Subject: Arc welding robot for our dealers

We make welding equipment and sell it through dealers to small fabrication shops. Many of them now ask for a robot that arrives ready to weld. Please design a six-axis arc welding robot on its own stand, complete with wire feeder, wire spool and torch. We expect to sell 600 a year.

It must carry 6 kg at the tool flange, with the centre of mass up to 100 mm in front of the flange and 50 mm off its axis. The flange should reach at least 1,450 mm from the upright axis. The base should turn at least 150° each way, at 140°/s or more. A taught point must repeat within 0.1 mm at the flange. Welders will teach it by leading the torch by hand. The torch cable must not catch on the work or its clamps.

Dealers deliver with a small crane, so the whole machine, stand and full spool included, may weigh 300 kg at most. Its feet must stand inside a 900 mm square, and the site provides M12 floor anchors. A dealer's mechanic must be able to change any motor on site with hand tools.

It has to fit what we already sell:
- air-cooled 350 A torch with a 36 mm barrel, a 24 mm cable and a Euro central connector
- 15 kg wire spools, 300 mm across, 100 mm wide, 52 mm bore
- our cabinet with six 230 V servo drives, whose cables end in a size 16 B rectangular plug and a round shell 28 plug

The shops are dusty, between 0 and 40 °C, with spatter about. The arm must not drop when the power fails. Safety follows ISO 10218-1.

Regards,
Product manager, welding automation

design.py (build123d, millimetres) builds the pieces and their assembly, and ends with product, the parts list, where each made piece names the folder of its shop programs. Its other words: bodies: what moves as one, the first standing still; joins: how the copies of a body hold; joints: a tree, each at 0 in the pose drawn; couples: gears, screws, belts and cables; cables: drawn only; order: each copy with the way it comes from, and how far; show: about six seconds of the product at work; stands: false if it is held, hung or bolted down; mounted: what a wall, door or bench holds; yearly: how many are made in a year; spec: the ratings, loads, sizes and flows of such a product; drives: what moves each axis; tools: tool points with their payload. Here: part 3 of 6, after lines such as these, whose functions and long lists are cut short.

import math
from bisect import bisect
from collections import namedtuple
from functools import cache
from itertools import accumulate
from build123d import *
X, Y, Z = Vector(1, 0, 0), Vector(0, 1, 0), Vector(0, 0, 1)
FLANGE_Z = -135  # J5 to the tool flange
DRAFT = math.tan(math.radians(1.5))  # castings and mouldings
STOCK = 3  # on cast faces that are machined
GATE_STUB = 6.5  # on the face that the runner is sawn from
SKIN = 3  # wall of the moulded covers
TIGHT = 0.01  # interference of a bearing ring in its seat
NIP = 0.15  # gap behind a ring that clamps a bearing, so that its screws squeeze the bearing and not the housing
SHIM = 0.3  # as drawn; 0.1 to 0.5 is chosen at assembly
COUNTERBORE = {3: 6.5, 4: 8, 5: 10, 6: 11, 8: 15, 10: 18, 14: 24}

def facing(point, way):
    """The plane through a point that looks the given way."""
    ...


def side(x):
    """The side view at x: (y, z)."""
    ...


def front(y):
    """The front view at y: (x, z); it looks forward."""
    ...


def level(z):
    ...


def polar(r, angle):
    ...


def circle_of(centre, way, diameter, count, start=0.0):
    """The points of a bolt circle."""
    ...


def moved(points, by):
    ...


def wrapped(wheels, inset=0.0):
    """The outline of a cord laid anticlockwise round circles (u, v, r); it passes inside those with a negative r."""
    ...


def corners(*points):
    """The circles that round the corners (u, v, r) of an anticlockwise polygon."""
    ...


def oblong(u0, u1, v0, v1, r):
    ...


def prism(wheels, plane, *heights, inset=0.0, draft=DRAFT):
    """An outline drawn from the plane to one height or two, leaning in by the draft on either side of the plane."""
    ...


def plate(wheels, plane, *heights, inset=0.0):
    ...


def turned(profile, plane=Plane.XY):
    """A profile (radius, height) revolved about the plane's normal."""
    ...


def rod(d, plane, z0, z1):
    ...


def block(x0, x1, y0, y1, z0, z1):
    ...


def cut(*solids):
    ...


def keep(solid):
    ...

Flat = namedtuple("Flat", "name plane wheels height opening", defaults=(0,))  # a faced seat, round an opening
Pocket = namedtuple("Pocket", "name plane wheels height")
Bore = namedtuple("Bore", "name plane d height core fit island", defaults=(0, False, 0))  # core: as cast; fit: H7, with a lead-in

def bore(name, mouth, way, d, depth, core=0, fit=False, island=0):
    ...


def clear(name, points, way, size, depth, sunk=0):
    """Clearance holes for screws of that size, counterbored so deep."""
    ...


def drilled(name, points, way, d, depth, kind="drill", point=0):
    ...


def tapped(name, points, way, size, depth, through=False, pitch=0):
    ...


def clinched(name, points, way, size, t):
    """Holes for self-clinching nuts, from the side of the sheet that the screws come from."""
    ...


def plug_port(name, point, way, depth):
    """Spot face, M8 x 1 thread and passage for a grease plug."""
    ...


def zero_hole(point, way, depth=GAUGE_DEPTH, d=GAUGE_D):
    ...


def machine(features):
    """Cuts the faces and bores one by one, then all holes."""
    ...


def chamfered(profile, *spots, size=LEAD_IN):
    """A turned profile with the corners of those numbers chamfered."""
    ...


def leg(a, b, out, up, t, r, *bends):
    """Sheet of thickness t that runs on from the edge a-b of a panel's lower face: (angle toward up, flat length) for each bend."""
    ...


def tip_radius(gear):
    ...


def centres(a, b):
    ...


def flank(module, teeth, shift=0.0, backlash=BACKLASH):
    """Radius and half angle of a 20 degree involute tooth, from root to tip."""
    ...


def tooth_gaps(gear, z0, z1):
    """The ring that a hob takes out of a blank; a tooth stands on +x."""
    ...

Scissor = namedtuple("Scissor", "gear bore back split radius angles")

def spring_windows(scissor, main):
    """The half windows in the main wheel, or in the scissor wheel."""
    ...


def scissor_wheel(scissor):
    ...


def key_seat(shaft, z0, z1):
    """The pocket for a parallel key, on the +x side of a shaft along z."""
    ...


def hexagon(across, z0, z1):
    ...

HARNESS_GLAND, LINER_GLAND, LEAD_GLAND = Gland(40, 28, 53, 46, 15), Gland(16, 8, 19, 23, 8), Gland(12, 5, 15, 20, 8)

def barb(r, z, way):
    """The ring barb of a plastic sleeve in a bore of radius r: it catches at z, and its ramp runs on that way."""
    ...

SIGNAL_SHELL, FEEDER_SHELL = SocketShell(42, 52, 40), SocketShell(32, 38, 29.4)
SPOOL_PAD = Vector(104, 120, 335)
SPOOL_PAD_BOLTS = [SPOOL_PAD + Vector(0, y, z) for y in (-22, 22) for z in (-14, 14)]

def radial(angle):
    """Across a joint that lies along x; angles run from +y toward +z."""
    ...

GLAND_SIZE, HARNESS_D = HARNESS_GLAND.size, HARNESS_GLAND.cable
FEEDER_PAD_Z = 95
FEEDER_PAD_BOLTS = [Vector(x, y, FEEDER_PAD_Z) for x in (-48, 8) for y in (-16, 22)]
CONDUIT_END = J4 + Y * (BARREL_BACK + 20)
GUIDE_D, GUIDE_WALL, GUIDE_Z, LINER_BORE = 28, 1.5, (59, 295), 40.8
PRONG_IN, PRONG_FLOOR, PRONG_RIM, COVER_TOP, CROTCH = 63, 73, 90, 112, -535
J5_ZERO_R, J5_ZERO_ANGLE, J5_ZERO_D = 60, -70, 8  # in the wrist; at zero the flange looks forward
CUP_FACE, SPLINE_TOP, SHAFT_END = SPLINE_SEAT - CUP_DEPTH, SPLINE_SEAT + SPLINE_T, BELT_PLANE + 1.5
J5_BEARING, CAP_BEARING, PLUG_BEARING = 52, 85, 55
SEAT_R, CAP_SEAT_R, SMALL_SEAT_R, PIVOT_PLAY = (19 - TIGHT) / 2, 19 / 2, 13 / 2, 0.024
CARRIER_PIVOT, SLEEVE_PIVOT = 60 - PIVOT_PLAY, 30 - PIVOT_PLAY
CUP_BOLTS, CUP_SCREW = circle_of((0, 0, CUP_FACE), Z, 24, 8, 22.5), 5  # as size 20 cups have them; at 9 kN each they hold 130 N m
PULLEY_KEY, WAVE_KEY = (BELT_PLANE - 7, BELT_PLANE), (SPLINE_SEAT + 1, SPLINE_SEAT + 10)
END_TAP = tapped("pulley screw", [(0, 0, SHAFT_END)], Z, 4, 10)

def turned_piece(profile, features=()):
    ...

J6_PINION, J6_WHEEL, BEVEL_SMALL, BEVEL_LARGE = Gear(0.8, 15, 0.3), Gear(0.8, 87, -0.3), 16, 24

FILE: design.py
UPRIGHT_X = centres(J6_PINION, J6_WHEEL)
CHEEK_BEARING, SLEEVE_BEARINGS = 55, (61, 87)
J6_SLEEVE = chamfered([(SEAT_R, CHEEK_BEARING), (SLEEVE_PIVOT / 2, CHEEK_BEARING), (SLEEVE_PIVOT / 2, 62), (16.5, 62), (16.5, PRONG_IN), (22, PRONG_IN), (22, PRONG_FLOOR), (33, PRONG_FLOOR), (33, 79), (14, 79),
                       (14, SLEEVE_BEARINGS[1] + 5), (SEAT_R, SLEEVE_BEARINGS[1] + 5), (SEAT_R, SLEEVE_BEARINGS[1]), (8, SLEEVE_BEARINGS[1]), (8, SLEEVE_BEARINGS[0] + 5),
                       (SEAT_R, SLEEVE_BEARINGS[0] + 5)], 0, 1, 5, 8, 10, 11)
J6_SLEEVE_HOLES = [clear("sleeve screws", circle_of((0, 0, 79), Z, 55, 4, 45), Z, 4, 6)]
# The collar lies between the inner rings, so that the end screw doesn't load the balls.
J6_SHAFT = chamfered([(0, 48.5), (3, 48.5), (3, SLEEVE_BEARINGS[0]), (5, SLEEVE_BEARINGS[0]), (5, SLEEVE_BEARINGS[0] + 5), (6.2, SLEEVE_BEARINGS[0] + 5), (6.2, SLEEVE_BEARINGS[1]),
                      (5, SLEEVE_BEARINGS[1]), (5, SHAFT_END), (0, SHAFT_END)], 1, 3, 8, size=0.3)
PINION_PIN, WHEEL_PIN = (2, 10, 57.5), (3, 16, 15)  # spring pins of the bevel gears: diameter, length, place


def cross_hole(d, at, across):
    return drilled("cross pin", [(across / 2, 0, at)], X, d, across + 1)


J6_SHAFT_CUTS = [key_seat(10, *PULLEY_KEY), cross_hole(*PINION_PIN[::2], 6), END_TAP]
J6_TEETH, UPRIGHT_BEARINGS, BEVEL_SEAT = (-100, -89.8), (-86, 39), 5
J6_SCISSOR = Scissor(J6_WHEEL, 46, J6_TEETH[1], -93.3, 28, (22.5, 202.5))  # 3.9 N m; the flange is rated for 3
BEVEL_BACKLASH = 0.02  # on each gear of the lapped pair, set by the shims: 2 arc minutes at the flange
JOURNAL_R, SMALL_JOURNAL_R = (10 + TIGHT) / 2, (6 + TIGHT) / 2
UPRIGHT_SHAFT = chamfered([(0, J6_TEETH[0]), (tip_radius(J6_PINION), J6_TEETH[0]), (tip_radius(J6_PINION), J6_TEETH[1] + 1), (JOURNAL_R, J6_TEETH[1] + 1), (JOURNAL_R, UPRIGHT_BEARINGS[0] + 5),
                           (4.8, UPRIGHT_BEARINGS[0] + 5), (4.8, UPRIGHT_BEARINGS[0] + 6.1), (JOURNAL_R, UPRIGHT_BEARINGS[0] + 6.1), (JOURNAL_R, UPRIGHT_BEARINGS[0] + 8),
                           (4.75, UPRIGHT_BEARINGS[0] + 9), (4.75, BEVEL_SEAT), (4, BEVEL_SEAT), (4, UPRIGHT_BEARINGS[1]), (SMALL_JOURNAL_R, UPRIGHT_BEARINGS[1]),
                           (SMALL_JOURNAL_R, UPRIGHT_BEARINGS[1] + 5), (0, UPRIGHT_BEARINGS[1] + 5)], 12, 14, size=0.3)
UPRIGHT_CUTS = [cross_hole(*WHEEL_PIN[::2], 8)]


def make_j6_sleeve():
    return turned_piece(J6_SLEEVE, J6_SLEEVE_HOLES)


def make_j6_shaft():
    return turned_piece(J6_SHAFT, J6_SHAFT_CUTS)


def make_j6_pinion_shaft():
    with BuildPart() as shaft:
        add(turned(UPRIGHT_SHAFT))
        cut(tooth_gaps(J6_PINION, J6_TEETH[0], J6_TEETH[1] + 1))
        machine(UPRIGHT_CUTS)
    return shaft.part


BevelHub = namedtuple("BevelHub", "shaft d front back pin at")
SMALL_HUB = BevelHub(6, 12.6, 48.5 - UPRIGHT_X, SLEEVE_BEARINGS[0] - UPRIGHT_X, PINION_PIN[0], PINION_PIN[2] - UPRIGHT_X)
LARGE_HUB = BevelHub(8, 18, BEVEL_SEAT, 19, *WHEEL_PIN[::2])


def bevel_gear(teeth, mate, hub):
    """A straight bevel gear of module 1; the apex of its cone is the origin, and a tooth stands on +x."""
    cone = math.atan2(teeth, mate)
    virtual = teeth / math.cos(cone)

    def on_back_cone(rise):
        return teeth / 2 + rise * math.cos(cone), mate / 2 - rise * math.sin(cone)

    def corner(radius, angle, s):
        r, z = on_back_cone(radius - virtual / 2)
        return Vector(*polar(r, 180 / teeth + s * (180 / teeth - angle / math.cos(cone))), z)

    side_of = flank(1, virtual, backlash=BEVEL_BACKLASH)
    side_of = [side_of[0], *side_of[-3:], (side_of[-1][0] + 0.4, side_of[-1][1] * 0.6)]
    outline = [corner(r, a, -1) for r, a in side_of] + [corner(r, a, 1) for r, a in side_of[::-1]]
    gap = Solid.make_loft([Wire.make_polygon([p * (z / p.Z) for p in outline]) for z in (hub.front - 0.5, mate / 2 + 2)], ruled=True)
    tip, under = on_back_cone(1), on_back_cone(-1.8)
    with BuildPart() as gear:
        add(turned([(hub.shaft / 2, hub.front), (tip[0] * hub.front / tip[1], hub.front), tip, under, (hub.d / 2, under[1]), (hub.d / 2, hub.back), (hub.shaft / 2, hub.back)]))
        cut(*[gap.rotate(Axis.Z, 360 * k / teeth) for k in range(teeth)])
        machine([cross_hole(hub.pin, hub.at, hub.d)])
    return gear.part


# ---------------------------------------------------------------- wrist
WRIST_R, WRIST_TOP, WRIST_UNDER, CHEEK_IN, CHEEK_OUT, CHEEK_TOP = 61, -68, -112, 24, 62, 45
J6_BEARING = -114
EARS = [(48, -56), (48, 56), (-48, 56), (-48, -56)]
LID_BOLTS = [Vector(UPRIGHT_X + x, y, CHEEK_TOP) for x in (-11, 11) for y in (-21, 21)]
WRIST_PAD = -67
WRIST_CLIP = Vector(-40, WRIST_PAD, -102)
WRIST_PLUGS = [(Vector(UPRIGHT_X, -33, 10), -Y, 24), (Vector(-34, -62, -87), -Y, 48), (Vector(34, 62, -87), Y, 48)]  # grease passes from the cheek to the bell through the open lower bearing
# The bell is square at its foot, where its corners are the ears for the retainer's screws, and round at its shoulder: z, half width, half depth, corner radius
BELL = [(-120, 61, 65, 11), (-113, 61, 65, 11), (-106, 61, 65, 11), (-100, 61, 65, 13), (-95, 61, 65, 22), (-90, 61, 65, 32), (-84, 61, 64.5, 39), (-78, 60, 63, 44),
        (-73, 57, 60, 46), (-70, 51, 53, 43), (-68, 44, 45.5, 38), (-66, 36, 37, 31)]
FRONT_PAD = corners((-47, -108, 3), (47, -108, 3), (47, -95, 3), (19, -95, 3), (19, -77, 11), (-19, -77, 11), (-19, -95, 3), (-47, -95, 3))
CHEEK_HALF, CHEEK_FLARE = 28, 7  # the cheeks' necks, and the cove at their feet
LOWER_SEAT = UPRIGHT_BEARINGS[0] + 6  # above it the bore is relieved, and the drill's cone leads the bearing in
ACROSS = Plane((0, 0, 0), x_dir=Y, z_dir=-X)
WRIST_CUTS = [
    Flat("retainer seat", facing(Z * WRIST_UNDER, -Z), oblong(-66, 66, -72, 72, 5), STOCK + 2, opening=66),
    bore("J6 bearing seat", Z * WRIST_UNDER, -Z, 90, J6_BEARING + 13 - WRIST_UNDER, core=66, fit=True),
    bore("gear room", Z * (J6_BEARING + 13), -Z, 76, 13, core=66),
    bore("seal seat", Z * -88, -Z, 55, 9, core=40, fit=True),
    bore("cable way", Z * -79, -Z, 46, 13, core=40),
    tapped("retainer screws", [(x, y, WRIST_UNDER) for x, y in EARS], -Z, 5, 11),
    Flat("lid seat", level(CHEEK_TOP), oblong(22, 61, -32, 32, 3), GATE_STUB),
    bore("bevel room", (UPRIGHT_X, 0, CHEEK_TOP), Z, 27, CHEEK_TOP + 12, fit=True),
    bore("pinion way", (UPRIGHT_X, 0, -12), Z, 16, -13 - J6_BEARING - 12),
    drilled("relief", [(UPRIGHT_X, 0, -12)], Z, 22, -12 - LOWER_SEAT - 0.6, point=140),
    drilled("upright bearing seat", [(UPRIGHT_X, 0, -12)], Z, 19, SHIM - 12 - UPRIGHT_BEARINGS[0], "seat"),  # H7: the outer ring slides in, and stands on a shim above the reamer's end
    tapped("lid screws", LID_BOLTS, Z, 3, 8),
    Flat("round cheek", facing(X * -CHEEK_OUT, -X), [(0, 0, 49)], STOCK + 2, opening=68),
    bore("J5 bearing seat", X * -CHEEK_OUT, -X, 78 - TIGHT, CHEEK_OUT - J5_BEARING, core=68, fit=True),
    bore("cup room", X * -J5_BEARING, -X, 72, J5_BEARING - CUP_FACE),
    bore("plug seat", X * -CUP_FACE, -X, 16, 5, fit=True),
    tapped("cup screws", [ACROSS.from_local_coords(p) for p in CUP_BOLTS], -X, CUP_SCREW, 11),
    Flat("square cheek", facing(X * CHEEK_OUT, X), [(0, 0, 28)], STOCK + 2),
    bore("cheek bearing seat", X * CHEEK_OUT, X, 42 - TIGHT, CHEEK_OUT - CHEEK_BEARING + SHIM, fit=True),
    bore("pinion room", X * (CHEEK_BEARING - SHIM), X, 36, 7 - SHIM),
    zero_hole(X * 59 + radial(J5_ZERO_ANGLE) * J5_ZERO_R, X, d=J5_ZERO_D),
    Flat("front pad", front(WRIST_PAD), oblong(-52, 52, -111, -74, 2), STOCK),
    Pocket("notch", front(WRIST_PAD + 3), oblong(-3, 3, -114, -100, 2.9), 4),
    tapped("accessory holes", [WRIST_CLIP, WRIST_CLIP - X * 2 * WRIST_CLIP.X], -Y, 4, 8),
    *[cut_ for point, way, depth in WRIST_PLUGS for cut_ in plug_port("grease plug", point, way, depth)],
]


def bell_section(z, half, depth, r):
    """Its sides lean in from the parting."""
    corner = half * (1 - 0.06 * (depth - r) / depth)
    return level(z) * wrapped([(u * x, u * y, q) for u in (1, -1) for x, y, q in ((corner - r, r - depth, r), (half - r, 0, r), (corner - r, depth - r, r))])


def cheek_neck(inner, outer, top):
    """It rises out of the bell in a cove on its inner face and its two edges."""
    s, low = math.copysign(1, inner), WRIST_TOP - 16

    def section(z, flare):
        a, b, half = *sorted((inner - s * flare / 2, outer)), CHEEK_HALF + flare
        return level(z) * wrapped(corners((a + 0.9, -half, 4 + flare), (b - 0.9, -half, 4 + flare), (b, 0, 60), (b - 0.9, half, 4 + flare), (a + 0.9, half, 4 + flare), (a, 0, 60)))
    cove = [(WRIST_TOP + CHEEK_FLARE - 2.4 * CHEEK_FLARE * math.sin(math.radians(a)), 2.4 * CHEEK_FLARE * (1 - math.cos(math.radians(a)))) for a in (60, 45, 30, 15, 0)]
    return Solid.make_loft([section(low, cove[0][1]), *[section(*row) for row in cove], section(top, 0)], ruled=True)


@cache
def wrist_skin():
    low, parting = WRIST_UNDER - STOCK, front(0)
    with BuildPart() as wrist:
        add(Solid.make_loft([bell_section(*row) for row in BELL]))
        keep(prism(oblong(-80, 80, low - 1.8, WRIST_TOP + 1.3, 2), parting, -80, 80))
        add(prism(FRONT_PAD, front(-40), -40 - WRIST_PAD + 2))
        with BuildPart():  # the round cheek
            add(rod(94, side(0), -70, -20))
            keep(prism(oblong(-CHEEK_OUT - STOCK - 1, -CHEEK_IN, -60, 60, 3), parting, -50, 50))
        add(cheek_neck(-CHEEK_IN - 1.5, -50, -20))
        add(cheek_neck(CHEEK_IN - 0.5, 58.5, CHEEK_TOP + STOCK + 1))
        cut(prism(oblong(0, 80, CHEEK_TOP + STOCK, 70, 2), parting, -40, 40, draft=-DRAFT))
        with BuildPart():
            add(rod(52, side(0), 50, 70))
            keep(prism(oblong(40, CHEEK_OUT + STOCK + 0.5, -60, 60, 3), parting, -50, 50))
        for (point, way, _), radius, reach in zip(WRIST_PLUGS, (9, 10.5, 10.5), (8, 30, 30)):
            add(prism([(0, 0, radius)], facing(point - way * reach, way), reach + 1.5))
    return wrist.part


def wrist_room():
    """The rough bores."""
    return [turned([(0, -135), (33, -135), (33, -92), (20, -90), (20, -50), (0, -50)]),
            turned([(0, 90), (34, 90), (34, 32, 4), (17, 32, 4), (17, CUP_FACE + 2), (0, CUP_FACE + 2)], ACROSS)]


def make_wrist_body():
    with BuildPart() as wrist:
        add(wrist_skin())
        cut(*wrist_room())
        machine(WRIST_CUTS)
    return wrist.part


LID_T, LID_OUTLINE = 4, oblong(UPRIGHT_X - 16, UPRIGHT_X + 16, -27, 27, 4)
LID_SPIGOT = Bore("spigot", facing((UPRIGHT_X, 0, CHEEK_TOP), -Z), 70, CHEEK_TOP - UPRIGHT_BEARINGS[1], island=26.96)
LID_CUTS = [LID_SPIGOT, bore("bearing seat", (UPRIGHT_X, 0, UPRIGHT_BEARINGS[1]), -Z, 2 * SMALL_SEAT_R, 5 + SHIM, fit=True),
            bore("relief", (UPRIGHT_X, 0, UPRIGHT_BEARINGS[1] + 5 + SHIM), -Z, 10, 1.2),
            clear("screws", moved(LID_BOLTS, Z * LID_T), Z, 3, LID_T)]


def make_cheek_lid():
    with BuildPart() as lid:
        add(plate(LID_OUTLINE, Plane.XY, UPRIGHT_BEARINGS[1], CHEEK_TOP + LID_T))
        machine(LID_CUTS)
    return lid.part


RETAINER_T, RETAINER_END = 9, -131
J6_ZERO = Vector(*polar(46.5, 162))  # through the tool plate into the retainer
RETAINER_TOP, RETAINER_GROOVE = WRIST_UNDER - NIP, WRIST_UNDER - 1.15  # the O-ring lies round the bearing, squeezed by a quarter
RETAINER_OUTLINE = [(s * x, s * y, r) for s in (1, -1) for x, y, r in ((*EARS[0], 9), (0, 0, WRIST_R), (*EARS[1], 9), (31, 62, -8), (0, 0, WRIST_R), (-31, 62, -8))]
RETAINER_CUTS = [
    bore("O-ring groove", Z * RETAINER_TOP, Z, 94.2, RETAINER_TOP - RETAINER_GROOVE),
    bore("bearing pilot", Z * RETAINER_GROOVE, Z, 90, RETAINER_GROOVE - J6_BEARING, fit=True),
    bore("flange way", Z * J6_BEARING, Z, 77, 11),
    Bore("step", facing(Z * (WRIST_UNDER - RETAINER_T), -Z), 170, WRIST_UNDER - RETAINER_T - RETAINER_END, island=104),
    bore("seal seat", Z * RETAINER_END, -Z, 80, 8, fit=True),
    zero_hole(J6_ZERO + Z * RETAINER_END, -Z),
    clear("screws", [(x, y, WRIST_UNDER) for x, y in EARS], Z, 5, RETAINER_T),
    *[bore("counterbore", (x, y, WRIST_UNDER - RETAINER_T), -Z, COUNTERBORE[5], 5) for x, y in EARS],
]


def make_bearing_retainer():
    with BuildPart() as retainer:
        add(plate(RETAINER_OUTLINE, Plane.XY, RETAINER_END, RETAINER_TOP))
        machine(RETAINER_CUTS)
    return retainer.part


FLANGE_TOP, TOOL_PCD = J6_BEARING + 13, 56
TOOL_BOLTS, TOOL_PIN = circle_of(Z * FLANGE_Z, -Z, TOOL_PCD, 8, 22.5), Vector(TOOL_PCD / 2, 0, FLANGE_Z)
RING_GEAR_BOLTS = circle_of(Z * FLANGE_TOP, Z, 53, 8)

TOOL_FLANGE = chamfered([(20, FLANGE_Z), (35, FLANGE_Z), (35, J6_BEARING), (30, J6_BEARING), (30, FLANGE_TOP - NIP), (22, FLANGE_TOP - NIP), (22, FLANGE_TOP - 7), (20, FLANGE_TOP - 7)],
                        0, 1, 4, 5)
TOOL_FLANGE_HOLES = [tapped("tool screws", TOOL_BOLTS, -Z, 4, 9), drilled("tool pin", [TOOL_PIN], -Z, 4, 6, "ream"), tapped("gear screws", moved(RING_GEAR_BOLTS, -Z * NIP), Z, 3, 7)]
SNAP_RING, SNAP_RING_Z, J6_HUB_R = (44.8, 2.3, 1.5), J6_SCISSOR.back + 0.1, J6_SCISSOR.bore / 2 - 0.02  # it keeps the scissor wheel on: groove, width, thickness
RING_GEAR = chamfered([(20, FLANGE_TOP - 2), (21.98, FLANGE_TOP - 2), (21.98, FLANGE_TOP), (33, FLANGE_TOP), (33, J6_TEETH[0]), (tip_radius(J6_WHEEL), J6_TEETH[0]),
                       (tip_radius(J6_WHEEL), J6_SCISSOR.split), (J6_HUB_R, J6_SCISSOR.split), (J6_HUB_R, SNAP_RING_Z), (SNAP_RING[0] / 2, SNAP_RING_Z), (SNAP_RING[0] / 2, SNAP_RING_Z + 1.6),
                       (J6_HUB_R, SNAP_RING_Z + 1.6), (J6_HUB_R, -86.7), (22.5, -86.2), (22.5, -77), (20, -77)], 1, 14, 15)
RING_GEAR_CUTS = [*spring_windows(J6_SCISSOR, True), clear("gear screws", moved(RING_GEAR_BOLTS, Z * (J6_SCISSOR.split - FLANGE_TOP)), Z, 3, J6_SCISSOR.split - FLANGE_TOP, sunk=3.5)._replace(counterbore=6)]

# It keeps the torch cable off the steel, and snaps under the ring gear
J6_LINER = chamfered([(18, -131), (19.7, -131), *barb(20, FLANGE_TOP - 2.2, -1)[::-1], (19.95, -77), (22, -77), (22, -66), (18, -66)], 0, 8, 9, size=1)


def make_j6_liner():
    return turned_piece(J6_LINER)


def make_tool_flange():
    return turned_piece(TOOL_FLANGE, TOOL_FLANGE_HOLES)


def make_j6_ring_gear():
    with BuildPart() as gear:
        add(turned(RING_GEAR))
        cut(tooth_gaps(J6_WHEEL, J6_TEETH[0], J6_SCISSOR.split))
        machine(RING_GEAR_CUTS)
    return gear.part


def make_j6_scissor_wheel():
    return scissor_wheel(J6_SCISSOR)


# ---------------------------------------------------------------- tool plate, torch holder and guiding handle, in the wrist's frame
PLATE_Z, ADAPTER_Z, DISC_Z, CLAMP_Z = (-148, FLANGE_Z + 2), -168, -182, (-282, -250)
HOLDER_R, HOLDER_PILOT, TORCH_D, CLAMP_HALF, COLUMN_T = 41, 46, 36, 28, 13
HANDLE = Vector(-120, 39, PLATE_Z[0])
HOLDER_BOLTS = circle_of(Z * DISC_Z, -Z, 70, 4, 45)
SENSOR_BOLTS = circle_of(HANDLE, Z, 60, 4, 45)
COLUMN_TOP = Vector(0, CLAMP_HALF + COLUMN_T / 2, DISC_Z + 2)  # it butts against a step in the disc
COLUMN_BOLTS = [COLUMN_TOP + X * x for x in (-9, 9)]
SADDLE_BOLTS = [Vector(0, CLAMP_HALF, sum(CLAMP_Z) / 2 + z) for z in (-8, 8)]
CLAMP_BOLTS = [Vector(x, -10, sum(CLAMP_Z) / 2) for x in (-22.5, 22.5)]
# Dowels carry the tool point from the flange to the torch: one in each face of the adapter, one in the column's top, two behind the saddle and one in the barrel
DOWEL_D, DOWEL_L, DOWEL_PLAY = 4, 10, 0.02
ADAPTER_DOWELS = [Vector(0, -35, z) for z in (PLATE_Z[0], ADAPTER_Z)]
SADDLE_DOWELS = [Vector(s * 7.5, CLAMP_HALF, sum(CLAMP_Z) / 2 + s * 11) for s in (-1, 1)]
BARREL_DOWEL = Vector(0, TORCH_D / 2 + 2, sum(CLAMP_Z) / 2)


def dowel_holes(points, way, tight, depth=DOWEL_L / 2):
    return drilled("dowels", points, way, DOWEL_D + DOWEL_PLAY * (not tight), depth + 0.5 * (not tight), "ream")


PLATE_R, PLATE_BAR, PLATE_STEP, PLATE_COLLAR, PLATE_INSIDE = 40, 26, -137, 77, 8.5  # two discs and the bar between them; a collar stands up round the flange


def shoulder(centre, angle, half, r, inside, s):
    """The round corner between a disc and one side of the bar or lug that leaves it at that angle."""
    across = half + inside
    return (*tuple(Vector(centre) + Vector(math.sqrt((r + inside + 0.05) ** 2 - across ** 2), s * across).rotate(Axis.Z, angle))[:2], -inside)


HANDLE_ANGLE = math.degrees(math.atan2(HANDLE.Y, HANDLE.X))
TOOL_PLATE = [wheel for centre, angle in (((0, 0), HANDLE_ANGLE), ((HANDLE.X, HANDLE.Y), HANDLE_ANGLE + 180))
              for wheel in (shoulder(centre, angle, PLATE_BAR, PLATE_R, PLATE_INSIDE, 1), (*centre, PLATE_R), shoulder(centre, angle, PLATE_BAR, PLATE_R, PLATE_INSIDE, -1))]
TOOL_PLATE_CUTS = [
    Bore("step", level(PLATE_STEP), 340, PLATE_Z[1] - PLATE_STEP, island=PLATE_COLLAR),
    bore("flange pilot", Z * PLATE_Z[1], Z, 70.05, 2, fit=True),
    bore("cable way", Z * FLANGE_Z, Z, 38, 13),
    clear("sensor screws", moved(SENSOR_BOLTS, Z * (PLATE_STEP - PLATE_Z[0])), Z, 4, PLATE_STEP - PLATE_Z[0], sunk=5),
    drilled("tool pin", [TOOL_PIN], Z, 4.05, 6, "ream"),
    bore("adapter pilot", Z * PLATE_Z[0], -Z, HOLDER_PILOT, 2.5, fit=True),
    clear("tool screws", moved(TOOL_BOLTS, Z * (PLATE_Z[0] - FLANGE_Z)), -Z, 4, 13.5, sunk=4.5),
    tapped("holder screws", moved(HOLDER_BOLTS, Z * (PLATE_Z[0] - DISC_Z)), -Z, 5, 8),
    dowel_holes(ADAPTER_DOWELS[:1], -Z, False),
    zero_hole(J6_ZERO + Z * PLATE_Z[0], -Z, PLATE_STEP - PLATE_Z[0] + 1),
]
LUG_HALF, LUG_FRONT, LUG_END, LUG_INSIDE, SPIGOT_L = 6, -50, -164, 4.5, 2  # the block on the adapter's front marks J6's zero
ADAPTER = [shoulder((0, 0), -90, LUG_HALF, HOLDER_R, LUG_INSIDE, 1), (0, 0, HOLDER_R), shoulder((0, 0), -90, LUG_HALF, HOLDER_R, LUG_INSIDE, -1),
           (1 - LUG_HALF, LUG_FRONT + 1, 1), (LUG_HALF - 1, LUG_FRONT + 1, 1)]
ADAPTER_ENDS = (ADAPTER_Z - SPIGOT_L, PLATE_Z[0] + SPIGOT_L)
ADAPTER_CUTS = [*[Bore("spigot", facing(Z * z, way), 110, SPIGOT_L, island=HOLDER_PILOT - 0.06) for z, way in ((PLATE_Z[0], Z), (ADAPTER_Z, -Z))],
                bore("cable way", Z * ADAPTER_ENDS[1], Z, 38, ADAPTER_ENDS[1] - ADAPTER_ENDS[0] + 0.5),
                Pocket("step in the lug", facing(Z * LUG_END, -Z), oblong(-14, 14, HOLDER_R + 0.5, 4 - LUG_FRONT, 4.5), LUG_END - ADAPTER_Z),
                clear("holder screws", moved(HOLDER_BOLTS, Z * (ADAPTER_Z - DISC_Z)), -Z, 5, PLATE_Z[0] - ADAPTER_Z), dowel_holes(ADAPTER_DOWELS[1:], -Z, True), dowel_holes(ADAPTER_DOWELS[:1], Z, True)]
HOLDER_DISC = chamfered([(19, DISC_Z), (HOLDER_R, DISC_Z), (HOLDER_R, ADAPTER_Z), (23, ADAPTER_Z), (23, ADAPTER_Z - 2.5), (19, ADAPTER_Z - 2.5)], 0, 1, 2, 3)
COLUMN_COUNTERBORE = 9  # close round the M5 heads, which lie just inside the disc's rim
HOLDER_DISC_HOLES = [clear("holder screws", moved(HOLDER_BOLTS, Z * (ADAPTER_Z - DISC_Z)), Z, 5, 14),
                     clear("column screws", moved(COLUMN_BOLTS, Z * (ADAPTER_Z - COLUMN_TOP.Z)), Z, 5, 14, sunk=6)._replace(counterbore=COLUMN_COUNTERBORE),
                     dowel_holes(ADAPTER_DOWELS[1:], Z, False), Pocket("step", facing(Z * COLUMN_TOP.Z, -Z), oblong(-19, 19, -50, -CLAMP_HALF, 3.5), COLUMN_TOP.Z - DISC_Z),
                     dowel_holes([COLUMN_TOP], -Z, False)]
COLUMN = oblong(-15, 15, CLAMP_Z[0], COLUMN_TOP.Z, 2)
COLUMN_HOLES = [clear("saddle screws", moved(SADDLE_BOLTS, Y * COLUMN_T), Y, 5, COLUMN_T), dowel_holes(SADDLE_DOWELS, -Y, False), tapped("column screws", COLUMN_BOLTS, Z, 5, 11.5),
                dowel_holes([COLUMN_TOP], Z, True)]
CLAMP_BORE = bore("torch seat", Z * CLAMP_Z[1], Z, TORCH_D, CLAMP_Z[1] - CLAMP_Z[0])
SADDLE_CUTS = [CLAMP_BORE, tapped("clamp screws", moved(CLAMP_BOLTS, Y * 10.5), -Y, 5, 11.5), tapped("saddle screws", SADDLE_BOLTS, Y, 5, 10.5, through=True),
               dowel_holes(SADDLE_DOWELS, Y, True), dowel_holes([(0, CLAMP_HALF, BARREL_DOWEL.Z)], Y, True, CLAMP_HALF - TORCH_D / 2 + 1)]
CLAMP_CAP_CUTS = [CLAMP_BORE, clear("clamp screws", moved(CLAMP_BOLTS, -Y * 13), -Y, 5, 22.5, sunk=13)]


def half_octagon(s):
    """The halves stand 1 apart, so that the screws squeeze the torch."""
    short = CLAMP_HALF * math.tan(math.pi / 8)
    return corners(*[(s * u, s * v, 1) for u, v in ((-CLAMP_HALF, 0.5), (CLAMP_HALF, 0.5), (CLAMP_HALF, short), (short, CLAMP_HALF), (-short, CLAMP_HALF), (-CLAMP_HALF, short))])


def milled_piece(outline, plane, heights, features):
    with BuildPart() as piece:
        add(plate(outline, plane, *heights))
        machine(features)
    return piece.part


def make_tool_plate():
    return milled_piece(TOOL_PLATE, Plane.XY, PLATE_Z, TOOL_PLATE_CUTS)


def make_torch_adapter():
    return milled_piece(ADAPTER, Plane.XY, ADAPTER_ENDS, ADAPTER_CUTS)


def make_holder_disc():
    return turned_piece(HOLDER_DISC, HOLDER_DISC_HOLES)


def make_holder_column():
    return milled_piece(COLUMN, front(CLAMP_HALF), (-COLUMN_T, 0), COLUMN_HOLES)


def make_clamp_saddle():
    return milled_piece(half_octagon(1), Plane.XY, CLAMP_Z, SADDLE_CUTS)


def make_clamp_cap():
    return milled_piece(half_octagon(-1), Plane.XY, CLAMP_Z, CLAMP_CAP_CUTS)


SENSOR_TAPS = [tapped("screws", moved(SENSOR_BOLTS, -HANDLE), Z, 4, 9)]
GRIP_TAP = [tapped("grip", [(0, 0, -49)], -Z, 8, 14)]


SENSOR_SOCKET = Plane((*polar(40, 206), -10), x_dir=Vector(*polar(1, 116)), z_dir=Vector(*polar(1, 206)))
SENSOR_PLUG_END = Vector(20, 0, 9)


def make_sensor_base():
    return turned_piece(chamfered([(0, -20), (40, -20), (40, 0), (0, 0)], 1, 2, size=1), [*SENSOR_TAPS, drilled("socket", [SENSOR_SOCKET.origin], SENSOR_SOCKET.z_dir, 12, 7)])


def make_sensor_plug():
    """M12, right-angled; the lead leaves toward +x."""
    with BuildPart() as plug:
        add(turned([(0, -7), (6, -7), (6, 0), (7.5, 0), (7.5, 14, 2), (0, 14)]))
        add(rod(8, facing(SENSOR_PLUG_END, X), -SENSOR_PLUG_END.X, 0))
    return plug.part


def make_sensor_head():
    with BuildPart() as head:
        add(turned(chamfered([(0, -49), (32, -49), (32, -39), (41, -39), (41, -20), (0, -20)], 1, 3, 4, size=1)))
        add([rod(3, facing((*polar(41, a), -28), (*polar(1, a), 0)), -1, 1) for a in (210, 217, 224)])  # lamps
        machine(GRIP_TAP)
    return head.part


GRIP_END = -159


def make_grip():
    """The lever of its enabling switch lies along one side."""
    with BuildPart() as grip:
        add(turned([(0, GRIP_END), (16, GRIP_END, 3), (16, -66), (12, -56), (12, -49), (4, -49), (4, -37), (0, -37)]))
        add(block(-6, 6, -21, -14, -142, -78))
    return grip.part


def make_stop_button():
    return turned_piece([(0, -178), (15, -178, 3), (15, -169), (8, -169), (8, GRIP_END), (0, GRIP_END)])


# ---------------------------------------------------------------- torch, as sold
TORCH_TOP, NECK_TOP, NECK_KNEE, NECK_BEND, NECK_L, NOZZLE_L = -184, -408, -458, 60, 98, 67
NECK_WAY = Vector(0, 1, -1).normalized()
HOSE_ENDS = (Vector(27, -4, -295), Vector(22, 3, -384))


def swept(path, d):
    return Solid.sweep(Face(Wire.make_circle(d / 2, Plane(path @ 0, z_dir=path % 0))), path)


def screw_head(d, point, way):
    """A socket screw's head, sunk a little into the face that it stands on."""
    return facing(point, way).location * rod(d, Plane.XY, -2, 0.5 * d).cut(hexagon(0.5 * d, 0.15 * d, d))


def banjo(end):
    return [rod(12, facing(end, X), -10, 6), facing(end, X).location * hexagon(10, 6, 10)]


def make_torch_connector():
    return turned_piece([(0, -225), (23, -225, 2), (23, -199, 2), (19, -197), (19, TORCH_TOP), (14, TORCH_TOP), (14, TORCH_TOP - 8), (0, TORCH_TOP - 8)])


def make_torch_barrel():
    with BuildPart() as barrel:
        add(turned(chamfered([(0, -305), (21, -305), (21, -286), (TORCH_D / 2, -286), (TORCH_D / 2, -225), (0, -225)], 1, 2, size=1)))
        add([*banjo(HOSE_ENDS[0]), screw_head(5.5, (TORCH_D / 2, 0, -240), X)])
        machine([dowel_holes([(0, TORCH_D / 2, BARREL_DOWEL.Z)], Y, False, 3)])
    return barrel.part


def make_torch_shock_sensor():
    with BuildPart() as sensor:
        add(turned(chamfered([(0, -350), (19, -350), (19, -342), (21, -342), (21, -305), (0, -305)], 1, 3, size=1)))
        add(plate(oblong(-11, 11, -343, -308, 3), front(-15), 16))
        add([screw_head(4.5, (11, -25.5, z), X) for z in (-314, -337)] + [screw_head(4.5, (x, -31, z), -Y) for x in (-6.5, 6.5) for z in (-313, -338)])
    return sensor.part


def make_torch_bellows():
    return turned_piece([(0, -368), (14, -368), (19, -365, 1), (14, -361.5), (14, -359), (20, -355, 1), (17, -350), (0, -350)])


def make_torch_block():
    with BuildPart() as brass:
        add(rod(31, Plane.XY, -378, -368))
        add(plate(oblong(-16, 16, -16, 16, 2), Plane.XY, NECK_TOP, -377))
        add([*banjo(HOSE_ENDS[1]), screw_head(10, (-16, 8, -394), -X)])
        cut(block(14.5, 17, -4, 17, -398, -397))  # the slit of the neck's clamp
    return brass.part


def make_torch_neck():
    with BuildPart() as neck:
        with BuildLine() as path:
            FilletPolyline(Z * NECK_TOP, Z * NECK_KNEE, Z * NECK_KNEE + NECK_WAY * NECK_L, radius=NECK_BEND)
        add(swept(path.wire(), 18))
    return neck.part


def make_torch_nozzle():
    with BuildPart() as nozzle:
        add(turned([(0, 0), (10, 0), (10, 9), (9.4, 10), (10.5, 12), *[(r, z + dz) for z in (20, 33) for r, dz in ((10.5, -0.8), (9.9, 0), (10.5, 0.8))], (10.5, 42),
                    (8.5, NOZZLE_L), (7, NOZZLE_L), (8.5, 30), (3, 30), (3, NOZZLE_L - 3), (0, NOZZLE_L - 2)],
                   facing(Z * NECK_KNEE + NECK_WAY * NECK_L, NECK_WAY)))
    return nozzle.part


def make_torch_hose():
    """It leads the gas round the shock sensor."""
    way = Vector(0, -1, -1).normalized()
    with BuildPart() as hose:
        add(swept(Edge.make_spline([HOSE_ENDS[0] + way * 6, Vector(24, -30, -338), HOSE_ENDS[1] + Vector(0, -4.8, 3.6)], [way, Vector(0, 0.8, -0.6)], scale=False), 10))
    return hose.part


# ---------------------------------------------------------------- wire feeder, in the elbow's frame
FEEDER_X, FEEDER_Y, FEEDER_Z = (-69, 119), (135, 380), (126, 370)
ROOF_X, EAVES, SHEET_T, SHEET_R, LIP_H, TAB = (-27, 77), 337, 1.5, 1.5, 20, 11
SHEET_BEND = SHEET_T + SHEET_R
ROOF_SLOPE = math.degrees(math.atan2(FEEDER_Z[1] - EAVES, ROOF_X[0] - FEEDER_X[0]))
OUTLET = Vector(88, FEEDER_Y[0], 208)  # Euro central connector
OUTLET_BOLTS = moved([(0, 0, -29), (0, 0, 29)], OUTLET)
FEEDER_SOCKET = Vector(-10, FEEDER_Y[1], 200)
FEEDER_SOCKET_BOLTS = circle_of(FEEDER_SOCKET, Y, FEEDER_SHELL.holes * math.sqrt(2), 4, 45)
CONTROL_GLAND, BLANK, BLANK_D = Vector(52, FEEDER_Y[0], 168), Vector(-47, FEEDER_Y[0], 301), 16  # the torch's control lead, and a spare hole
INLET = Vector(OUTLET.X, FEEDER_Y[1], OUTLET.Z)
CURRENT_INLET, GAS_INLET = Vector(55, FEEDER_Y[1], 295), Vector(-10, FEEDER_Y[1], 285)
CURRENT_THREAD, GAS_THREAD = 24, 12
TAB_YS = (FEEDER_Y[0] + 9, FEEDER_Y[1] - 9)
ROOF_BOLTS = [Vector(x, y, FEEDER_Z[1]) for x in (-5, 55) for y in TAB_YS]
WALL_BOLTS = [Vector(FEEDER_X[0], y, z) for z in (175, 305) for y in TAB_YS]
LIP_BOLTS = [Vector(FEEDER_X[0], y, FEEDER_Z[0] + 12) for y in TAB_YS]
TRAY_NUTS = [clinched("wall screws", moved(LIP_BOLTS, X * SHEET_T), -X, 3, SHEET_T)]
BRACKET_T, CHANNEL_X, CHANNEL_Y, CHANNEL_WING = 8, (10, 94), (32, 325), 19
CHANNEL_T, CHANNEL_R = 2.5, 2  # its sheet and inside bend radius
WING_FROM, CHANNEL_SLOTS = FEEDER_Y[0] + 8, ((58, 116), (172, 226), (242, 296))
BRACKET_TOP = FEEDER_PAD_Z + BRACKET_T
BRACKET = corners((-62, -30, 8), (24, -30, 8), (CHANNEL_X[1] - 8, 30, 15), (CHANNEL_X[1] - 8, 100, 5), (CHANNEL_X[0] - 2, 100, 5), (CHANNEL_X[0] - 2, 38, 20), (-62, 38, 8))
CHANNEL_BOLTS = [Vector(x, y, BRACKET_TOP) for x in (26, 74) for y in (46, 88)]
FOOT_Y, FOOT_H, FOOT_TOE = (336, 356), 11, 13  # the foot under the case's rear edge
TRAY_BOLTS = [Vector(x, y, FEEDER_Z[0]) for x in (CHANNEL_X[0] - 12, CHANNEL_X[1] + 12) for y in (160, 296)]  # a driver passes behind the wire drive's motor
DRIVE_BOLTS = [Vector(x, y, FEEDER_Z[0]) for x in (30, 66) for y in (200, 310)]
FEED_ROLL = Vector(OUTLET.X, 255, OUTLET.Z - 15)
HINGE_YS, HINGE_PIN = (212, 329), Vector(ROOF_X[1] + 1, 0, FEEDER_Z[1] + 4)
LID_SLOPE = Plane((ROOF_X[1], 0, FEEDER_Z[1]), x_dir=Vector(1, 0, 0).rotate(Axis.Y, ROOF_SLOPE), z_dir=Z.rotate(Axis.Y, ROOF_SLOPE))
ROOF = level(FEEDER_Z[1]).shift_origin((ROOF_X[1], 0, FEEDER_Z[1]))
LATCH, LATCH_TRAVEL = Vector(FEEDER_X[1], 257, 178), 7
BRACKET_TAPS = [tapped("channel screws", CHANNEL_BOLTS, Z, 6, BRACKET_T, through=True)]
CHANNEL_NUTS = [clinched("tray screws", TRAY_BOLTS, Z, 5, CHANNEL_T)]


def hinge_bolts(plane, u):
    return [plane.from_local_coords((u, y + v)) for y in HINGE_YS for v in (-9, 9)]


COVER_NUTS = [clinched("hinge screws", hinge_bolts(ROOF, -12), Z, 3, SHEET_T)]
LID_NUTS = [clinched("hinge screws", hinge_bolts(LID_SLOPE, 15), LID_SLOPE.z_dir, 3, SHEET_T)]


def make_feeder_bracket():
    return milled_piece(BRACKET, Plane.XY, (FEEDER_PAD_Z, BRACKET_TOP), [clear("bracket screws", moved(FEEDER_PAD_BOLTS, Z * BRACKET_T), Z, 8, BRACKET_T), *BRACKET_TAPS])


def make_feeder_channel():
    bend, (y0, y1) = CHANNEL_T + CHANNEL_R, CHANNEL_Y
    with BuildPart() as channel:
        add(block(CHANNEL_X[0] + bend, CHANNEL_X[1] - bend, y0, y1, BRACKET_TOP, BRACKET_TOP + CHANNEL_T))
        for x, s in ((CHANNEL_X[0] + bend, -1), (CHANNEL_X[1] - bend, 1)):
            add(leg((x, y0, BRACKET_TOP), (x, y1, BRACKET_TOP), X * s, Z, CHANNEL_T, CHANNEL_R, (90, FEEDER_Z[0] - BRACKET_TOP - 2 * bend), (-90, CHANNEL_WING)))
        cut(block(-30, 130, y0 - 1, WING_FROM, FEEDER_Z[0] - bend - 0.5, FEEDER_Z[0] + 1))  # the wings lie under the case only
        z = (BRACKET_TOP + FEEDER_Z[0]) / 2
        cut(*[plate([(a, z, 2.5), (b, z, 2.5)], side(0), -10, 110) for a, b in CHANNEL_SLOTS])
        machine([clear("channel screws", moved(CHANNEL_BOLTS, Z * CHANNEL_T), Z, 6, CHANNEL_T), *CHANNEL_NUTS])
    return channel.part


def make_feeder_foot():
    (x0, x1), (y0, y1), z = (FEEDER_X[0] + 2 * SHEET_BEND, FEEDER_X[1] - SHEET_BEND), FOOT_Y, FEEDER_Z[0]
    with BuildPart() as foot:
        add(block(x0, x1, y0, y1, z - SHEET_T, z))
        add(leg((x0, y1, z), (x1, y1, z), Y, -Z, SHEET_T, SHEET_R, (60, (FOOT_H - 2 * SHEET_BEND * 0.5 - SHEET_T * 0.5) / math.sin(math.radians(60))), (-60, FOOT_TOE)))
    return foot.part


def make_feeder_tray():
    x0, x1, y0, y1, z = FEEDER_X[0] + SHEET_T + SHEET_BEND, FEEDER_X[1] - SHEET_T - SHEET_BEND, FEEDER_Y[0] + SHEET_T, FEEDER_Y[1] - SHEET_T, FEEDER_Z[0]
    with BuildPart() as tray:
        add(block(x0, x1, y0, y1, z, z + SHEET_T))
        add([leg((x, y0, z), (x, y1, z), X * s, Z, SHEET_T, SHEET_R, (90, LIP_H - SHEET_BEND)) for x, s in ((x0, -1), (x1, 1))])
        machine([clear("screws", moved(TRAY_BOLTS + DRIVE_BOLTS, Z * SHEET_T), Z, 5, SHEET_T), *TRAY_NUTS])
    return tray.part


def end_nuts(end):
    y = TAB_YS[end]
    return [clinched("roof screws", [p - Z * SHEET_T for p in ROOF_BOLTS if p.Y == y], Z, 3, SHEET_T),
            clinched("wall screws", [p + X * SHEET_T for p in WALL_BOLTS if p.Y == y], -X, 3, SHEET_T),
            clinched("socket screws", *((OUTLET_BOLTS, -Y), (FEEDER_SOCKET_BOLTS, Y))[end], 3, SHEET_T)]


def feeder_end(end, holes):
    """An end panel, with the two tabs that the cover is screwed to."""
    y, inward = FEEDER_Y[end], Y * (1 - 2 * end)
    x0, x1, z0, z1, gap = FEEDER_X[0] + SHEET_T, FEEDER_X[1] - SHEET_T, FEEDER_Z[0], FEEDER_Z[1] - SHEET_T, 1
    outline = corners((x0, z0, 1), (x1, z0, 1), (x1, EAVES - 1, 2), (ROOF_X[1] - 1, z1, 2), (ROOF_X[0] + 1, z1, 2), (x0, EAVES - 1, 2))
    with BuildPart() as panel:
        add(plate(outline, front(y), -SHEET_T * inward.Y))
        cut(block(-15 - 2 * gap, 65 + 2 * gap, y - 2, y + 2, z1 - SHEET_BEND, z1 + 1), block(x0 - 1, x0 + SHEET_BEND, y - 2, y + 2, 160 - 2 * gap, 320 + 2 * gap))
        add(leg((-15, y, z1 - SHEET_BEND), (65, y, z1 - SHEET_BEND), Z, inward, SHEET_T, SHEET_R, (90, TAB)))
        add(leg((x0 + SHEET_BEND, y, 160), (x0 + SHEET_BEND, y, 320), -X, inward, SHEET_T, SHEET_R, (90, TAB)))
        machine([*holes, *end_nuts(end)])
    return panel.part


def make_feeder_front():
    return feeder_end(0, [drilled(name, [point], -Y, d, SHEET_T) for name, point, d in (("outlet", OUTLET, 34.5), ("control lead", CONTROL_GLAND, LEAD_GLAND.size + 0.5), ("spare", BLANK, BLANK_D))])


def make_blanking_plug():
    """Domed; its hollow shank snaps behind the sheet."""
    r = BLANK_D / 2
    return turned_piece([(0, 0.5), (r - 1, 0.5), (r - 1, -SHEET_T - 4.7), *barb(r, -SHEET_T - 0.1, -1)[::-1], (r - 0.05, 0), (r + 2.5, 0), (r + 2.5, 1), (r - 2, 2.5, 8), (0, 2.5)])


def make_feeder_back():
    inlets = (("socket", FEEDER_SOCKET, FEEDER_SHELL.d), ("wire inlet", INLET, LINER_GLAND.size), ("current inlet", CURRENT_INLET, CURRENT_THREAD), ("gas inlet", GAS_INLET, GAS_THREAD))
    return feeder_end(1, [drilled(name, [point], Y, d + 0.5, SHEET_T) for name, point, d in inlets])


def setback(angle):
    return SHEET_BEND * math.tan(math.radians(angle) / 2)


SLOPE_L = math.hypot(FEEDER_Z[1] - EAVES, ROOF_X[0] - FEEDER_X[0])


def make_feeder_cover():
    (y0, y1), x, z = FEEDER_Y, ROOF_X[0] + setback(ROOF_SLOPE), FEEDER_Z[1]
    with BuildPart() as cover:
        add(block(x, ROOF_X[1] - 1, y0, y1, z - SHEET_T, z))
        add(leg((x, y0, z), (x, y1, z), -X, -Z, SHEET_T, SHEET_R, (ROOF_SLOPE, SLOPE_L - setback(ROOF_SLOPE) - setback(90 - ROOF_SLOPE)),
                (90 - ROOF_SLOPE, EAVES - FEEDER_Z[0] - setback(90 - ROOF_SLOPE))))
        machine([clear("roof screws", ROOF_BOLTS, Z, 3, SHEET_T), clear("wall screws", WALL_BOLTS + LIP_BOLTS, -X, 3, SHEET_T), *COVER_NUTS])
    return cover.part


def make_feeder_lid():
    (y0, y1), x, z = FEEDER_Y, FEEDER_X[1], EAVES - setback(90 - ROOF_SLOPE)
    with BuildPart() as lid:
        add(block(x - SHEET_T, x, y0, y1, FEEDER_Z[0], z))
        add(leg((x, y0, z), (x, y1, z), Z, -X, SHEET_T, SHEET_R, (90 - ROOF_SLOPE, SLOPE_L - setback(90 - ROOF_SLOPE) - 3)))
        cut(plate(oblong(LATCH.Y - 9, LATCH.Y + 9, LATCH.Z - 20, LATCH.Z + 20, 1), side(x), -SHEET_T))
        machine(LID_NUTS)
    return lid.part


@cache
def make_hinge_leaf(on_lid):
    """A leaf of a 36 mm hinge; that of the roof holds the pin."""
    plane, (u0, u1, u) = (LID_SLOPE, (4, 21, 15)) if on_lid else (ROOF, (-18, -4.5, -12))
    pin, knuckles = facing(HINGE_PIN, Y), [(-6.9, 6.9)] if on_lid else [(-18, -7), (7, 18)]
    with BuildPart() as leaf:
        add(plate(oblong(u0, u1, -18, 18, 1), plane, 2))
        for v0, v1 in knuckles:
            add(rod(8, pin, v0, v1))
            add(plate(oblong(*((0, 6) if on_lid else (-6, 0)), v0, v1, 0.5), plane, 0.4, 2))
        if on_lid:
            cut(rod(3.06, pin, -18, 18))
        else:
            add(rod(3, pin, -18, 18))
        machine([clear("screws", [plane.from_local_coords((u, v, 2)) for v in (-9, 9)], plane.z_dir, 3, 2)])
    return leaf.part


def make_latch_frame():
    """A flush slide latch that snaps into the lid; it lies in the lid's outer face."""
    with BuildPart() as frame:
        add(plate(oblong(-12, 12, -24, 24, 2), side(-SHEET_T), -9))
        add(plate(oblong(-9, 9, -20, 20, 1), side(0), -2, 2.5))
        add([block(0, 1.5, s * 9 - 0.5, s * 9 + 0.5, -6, 6) for s in (-1, 1)])
        cut(block(-8.1, 3, -6.1, 6.1, -10, 10 + LATCH_TRAVEL), block(-8.1, -3.5, -6.1, 6.1, -25, -9))
    return frame.part


def make_latch_slider():
    with BuildPart() as slider:
        add([block(-8, 1, -6, 6, -10, 10), block(-8, -3.6, -6, 6, FEEDER_Z[0] + LIP_H - 4 - LATCH.Z, -9)])
        cut(block(-2, 2, -4.5, 4.5, -7, 5))
    return slider.part


DRIVE_TAPS = [tapped("foot screws", DRIVE_BOLTS, -Z, 5, 10)]


def make_wire_drive():
    """Insulating foot, frame, wire guides, sprung pressure roll and geared motor, drawn as one"""
    floor, axis = FEEDER_Z[0] + SHEET_T, facing(FEED_ROLL, X)
    with BuildPart() as drive:
        add([block(20, 80, 190, 320, floor, floor + 12), plate(oblong(185, 325, floor + 6, 255, 8), side(0), 68, 80)])
        add([rod(76, axis, -50, -19), rod(62, axis, -140, -49), rod(30, facing(FEED_ROLL + Z * 30.2, X), -9, 6)])
        add([block(79, 95, y, y + 30, OUTLET.Z - 8, OUTLET.Z + 8) for y in (195, 285)])
        cut(rod(10.06, axis, -60, 0), rod(2, facing(OUTLET, Y), 0, 250))
        machine([f._replace(points=moved(f.points, Z * SHEET_T)) for f in DRIVE_TAPS])
    return drive.part


def make_feed_roll():
    return turned_piece([(0, -60), (5, -60), (5, -7.9), (15, -7.9), (15, -0.7), (14.2, 0), (15, 0.7), (15, 6), (0, 6)])


EURO_LUG, EURO_NIPPLE = Vector(0, 15.5, -29), Vector(-16, 0, -42)  # current and gas


def make_euro_socket():
    """It lies on the feeder's front, along z, in an insulating flange."""
    with BuildPart() as socket:
        add(plate([(0, -27, 9), (0, 0, 26), (0, 27, 9), (0, 0, 26)], Plane.XY, 4))
        add(turned([(0, -55), (8, -55), (8, -20), (17, -20), (17, 4), (16.5, 4), (16.5, 18), (0, 18)]))
        add([block(-6.5, 6.5, 0, EURO_LUG.Y, EURO_LUG.Z - 7, EURO_LUG.Z + 7), rod(6, facing(EURO_NIPPLE, X), 0, 12)])
        cut(rod(4, Plane.XY, -55, 18))
        machine([clear("screws", [(0, v, 4) for v in (-29, 29)], Z, 3, 4)])
    return socket.part


CURRENT_STUD, GAS_NIPPLE, GAS_COIL = Vector(0, 0, -42), Vector(0, 0, -50), Vector(0, -40, -22)


def make_current_socket():
    """Size 35-50, in an insulating bush; its collar lies on the panel."""
    r = CURRENT_THREAD / 2
    return turned_piece([(0, CURRENT_STUD.Z), (6, CURRENT_STUD.Z), (6, -24), (r, -24), (r, 0), (17.5, 0), (17.5, 14, 2), (6.5, 14), (6.5, -18), (0, -18)])


def make_gas_valve():
    """Its threaded inlet passes out through the panel."""
    with BuildPart() as valve:
        add(turned([(0, GAS_NIPPLE.Z), (3, GAS_NIPPLE.Z), (3, -36), (10, -36), (10, -SHEET_T), (GAS_THREAD / 2, -SHEET_T), (GAS_THREAD / 2, 18), (2.5, 18), (2.5, -6), (0, -6)]))
        add(plate(oblong(-13, 13, GAS_COIL.Y, -8, 3), level(GAS_COIL.Z), -13, 13))
    return valve.part


CONDUIT_D, CONDUIT_BORE, RIB, PLUG_L, CONDUIT_GRIP = 42, 34, 5.5, 128, 16


def conduit_grip(mouth):
    """A socket whose barb drops into the conduit's first groove."""
    r, groove = CONDUIT_D / 2, mouth - CONDUIT_GRIP + 0.72 * RIB
    return [(r, mouth), (r, groove + 1.3), (r - 0.6, groove - 0.9), (r, groove - 1.4), (r, mouth - CONDUIT_GRIP)]


def make_euro_plug():
    return turned_piece([(16.5, 8), (25, 8, 2), (25, 30, 2), (20, 32), (20, 38), (24, 40), (24, 70, 2), (22, 72), (22, 78), (25, 80, 1), (25, 96, 1), (23.5, 98), (23.5, 104), (25.5, 106, 1),
                         (25.5, PLUG_L, 2), *conduit_grip(PLUG_L), (14, PLUG_L - CONDUIT_GRIP), (14, 90), (2, 90), (2, 18), (16.5, 18)])


FITTING_L = 24


def make_conduit_fitting():
    """The insert in its thread grips the guide tube, 0.2 tight."""
    r = (GUIDE_D - 0.2) / 2
    return turned_piece([(r, -12), (r + 1, -13), (GLAND_SIZE / 2, -13), (GLAND_SIZE / 2, 0), (26, 0), (26, FITTING_L, 2), *conduit_grip(FITTING_L), (r, FITTING_L - CONDUIT_GRIP)])


# One upright turn above the elbow, away from the work and its clamps
CONDUIT_RUN = [(88, -43, 209), (88, -115, 230), (84, -168, 283), (74, -187, 355), (57, -168, 427), (37, -115, 480), (16, -43, 499), (-4, 30, 478), (-21, 83, 420), (-31, 103, 342),
               (-35, 83, 264), (-35, 30, 206)]


def conduit_path():
    start, end = OUTLET - Y * PLUG_L, CONDUIT_END + Y * FITTING_L
    return Wire([Edge.make_line(start + Y * CONDUIT_GRIP, start), Edge.make_spline([start, *map(Vector, CONDUIT_RUN), end], [-Y, -Y], scale=False), Edge.make_line(end, end - Y * CONDUIT_GRIP)])


def make_conduit():
    """Corrugated, as it stands."""
    path = conduit_path()
    ribs, across, outer, inner = round(path.length / RIB), X, [], []
    for k in range(3 * ribs - 1):
        t = min((k // 3 + (0, 0.45, 0.72)[k % 3]) / (ribs - 0.55), 1)
        way = path % t
        across = (across - way * across.dot(way)).normalized()
        plane = Plane(path @ t, x_dir=across, z_dir=way)
        outer.append(Edge.make_circle(CONDUIT_D / 2 - 2.5 * (k % 3 == 2), plane))
        if k % 9 == 0 or k == 3 * ribs - 2:
            inner.append(Edge.make_circle(CONDUIT_BORE / 2, plane))
    walls = [Face.make_surface_from_curves(a, b) for rings in (outer, inner) for a, b in zip(rings, rings[1:])]
    with BuildPart() as conduit:
        add(Solid(Shell(walls + [Face(Wire(outer[k]), [Wire(inner[k])]) for k in (0, -1)])), clean=False)
    return conduit.part


# ---------------------------------------------------------------- spool case, in the turret's frame
SPOOL = Vector(235, 188, 505)
CASE_R, CASE_DEPTH, CASE_HINGE, KNUCKLE_R, KNUCKLE_GAP = 170, 75, 130, 180, 0.4
CASE_BACK = SPOOL - X * CASE_DEPTH
SPOOL_BRACKET_T, SPOOL_BRACKET_R = 6, 8
CASE_BOLTS = [CASE_BACK + Vector(0, y, 0) for y in (-55, 55)]
SPINDLE_D = 50
LINER_START = Vector(186, 406, 546)  # on the tab at the end of the bracket's arm
SPOOL_BRACKET_TAPS = [tapped("case screws", CASE_BOLTS, X, 5, SPOOL_BRACKET_T, through=True),
                      tapped("liner gland", [LINER_START], Y, LINER_GLAND.size, SPOOL_BRACKET_T, through=True, pitch=1.5)]
CASE_RINGS = (45, 75, 100, 125)
WIRE_SLOT = (23.5, 40, 56)  # where the wire leaves the case: angle from +y, width, depth

# Rows of knuckles: the hinge on its bolt, and the catch on its detent pin
Row = namedtuple("Row", "side length count hole")
HINGE_ROW, CATCH_ROW = Row(1, 12, 5, 4.2), Row(-1, 9.5, 3, 5.2)


def case_plane(s):
    return Plane(SPOOL, x_dir=radial(CASE_HINGE), z_dir=X * s)


def row_end(row):
    return Vector(row.side * KNUCKLE_R, (row.count * (row.length + KNUCKLE_GAP) - KNUCKLE_GAP) / 2)


def knuckle(row, k):
    """A barrel between two fins, k places from the row's middle."""
    v, half = k * (row.length + KNUCKLE_GAP), row.length / 2
    barrel = rod(10, facing((KNUCKLE_R, 0, 0), Y), -40, 40) & prism(oblong(KNUCKLE_R - 8, KNUCKLE_R + 8, v - half, v + half, 1), Plane.XY, -6, 6)
    fins = [plate(corners((CASE_R - 4, -1, 0.2), (KNUCKLE_R + 4.5, -1, 0.2), (CASE_R - 5, 54, 0.2)), front(0), -40, 40)
            & prism(oblong(150, 190, v + w - 1.5, v + w + 1.5, 1), Plane.XY, 56, draft=0.012) for w in (1.8 - half, half - 1.8)]
    return [solid.rotate(Axis.Z, 90 - 90 * row.side) for solid in (barrel, *fins)]


@cache
def case_form(lid, wall):
    top = CASE_DEPTH - wall
    rings = [(r + u, top + v) for r in CASE_RINGS[::-1] for u, v in ((1.2, 0), (0, -0.8), (-1.2, 0))] * (not wall)
    seam = [(CASE_R - wall, -wall)] if wall else [(CASE_R + 4, 0), (CASE_R + 3.8, 3.5), (CASE_R - 0.3, 5)]
    with BuildPart() as form:
        add(turned([(0, -wall), *seam, (CASE_R - 5 - wall, top, 14 - wall), *rings, (0, top)]))
        for row in (HINGE_ROW, CATCH_ROW) * (not wall):
            add([solid for k in range(-(row.count // 2), row.count // 2 + 1) if (k % 2 == 0) == lid for solid in knuckle(row, k)])
        if wall and not lid:
            angle, width, depth = WIRE_SLOT
            add(prism(oblong(CASE_R - 25, CASE_R + 15, -width / 2, width / 2, 3), Plane.XY, depth, draft=0.06).rotate(Axis.Z, CASE_HINGE - angle) & case_form(lid, 0))
    return form.part


def case_holes(lid):
    """The moulded ones. The spindle passes the wall and stands on the bracket."""
    return [] if lid else [drilled("spindle", [Z * CASE_DEPTH], Z, SPINDLE_D + 1, SKIN), clear("case screws", [case_plane(-1).to_local_coords(p) for p in CASE_BOLTS], Z, 5, SKIN)]


def case_half(lid):
    with BuildPart() as half:
        add(case_form(lid, 0))
        cut(case_form(lid, SKIN))
        machine(case_holes(lid) + [drilled("pin", [row_end(row)], Y, row.hole, 2 * row_end(row).Y) for row in (HINGE_ROW, CATCH_ROW)])
    return half.part


def make_detent_pin():
    """5 x 30; its shoulder lies on z = 0."""
    with BuildPart() as pin:
        add(turned(chamfered([(0, -36), (2.5, -36), (2.5, 0), (4, 0), (4, 2), (2.5, 2), (2.5, 10), (0, 10)], 1, 6, size=0.7)))
        with Locations((1.64, 0, -31)):
            Sphere(1)
        with Locations(Location((0, 0, 17.5), (90, 0, 0))):
            Torus(10.25, 0.75)
    return pin.part


def make_spool_case():
    return case_half(False)


def make_spool_lid():
    return case_half(True)


def make_spool_bracket():
    t, x, (y0, y1), knee = SPOOL_BRACKET_T, SPOOL_PAD.X, (SPOOL_PAD.Y - 37, SPOOL_PAD.Y + 37), SPOOL_PAD.Z + 38
    arcs = (2 * SPOOL_BRACKET_R + t) * Vector(1 - math.sqrt(0.5), math.sqrt(0.5))
    slope = (CASE_BACK.X - t - x - arcs.X) * math.sqrt(2)
    top = knee + arcs.Y + slope * math.sqrt(0.5)
    tip, (z0, z1) = LINER_START.Y - t - SPOOL_BRACKET_R, (LINER_START.Z - 16, LINER_START.Z + 16)
    head = corners((y0, top - 10, 1), (y1, top - 10, 1), (y1, top + 16, 12), (260, 480, 30), (tip - 12, z0, 20), (tip + 10, z0, 1), (tip + 10, z1, 1), (tip - 12, z1, 20), (y0, 546, 25))
    with BuildPart() as bracket:
        add(plate(oblong(y0, y1, SPOOL_PAD.Z - 29, knee + 10, 8), side(x), t) & block(0, 200, 0, 300, 0, knee))
        add(leg((x, y0, knee), (x, y1, knee), Z, X, t, SPOOL_BRACKET_R, (45, slope), (-45, 1)))
        add(plate(head, side(CASE_BACK.X), -t) & block(0, 200, 0, tip, top + 1, 600))
        add(leg((CASE_BACK.X - t, tip, z0), (CASE_BACK.X - t, tip, z1), Y, X, t, SPOOL_BRACKET_R, (90, 34)))
        machine([clear("pad screws", moved(SPOOL_PAD_BOLTS, X * t), X, 8, t), clear("spindle screw", [CASE_BACK], X, 12, t), *SPOOL_BRACKET_TAPS])
    return bracket.part


# The holder, as sold for D300 spools, stands on the bracket; its plastic hub insulates the wire
SPINDLE_TAP = [tapped("spindle screw", [(0, 0, 0)], -Z, 12, 20)]
SPOOL_FROM, SPOOL_W = 15, 100


def make_spool_spindle():
    return turned_piece([(0, 0), (SPINDLE_D / 2, 0), (SPINDLE_D / 2, 6.9), (10, 6.9), (10, 110.1), (16, 110.1), (16, 122), (0, 122)], SPINDLE_TAP)


def make_spool_hub():
    end = SPOOL_FROM + SPOOL_W
    return turned_piece([(10.05, 7), (45, 7), (45, SPOOL_FROM), (25.9, SPOOL_FROM), (25.9, end - 3), (25, end - 3), (25, end + 13), (17, end + 13), (17, 110), (10.05, 110)])


def make_spool_nut():
    return turned_piece(chamfered([(25, 0), (38, 0), (38, 12), (25, 12)], 1, 2, size=1))

def make_wire_spool():
    return turned_piece([(26, 0), (150, 0), (150, 4), (140, 4), (140, SPOOL_W - 4), (150, SPOOL_W - 4), (150, SPOOL_W), (26, SPOOL_W)])
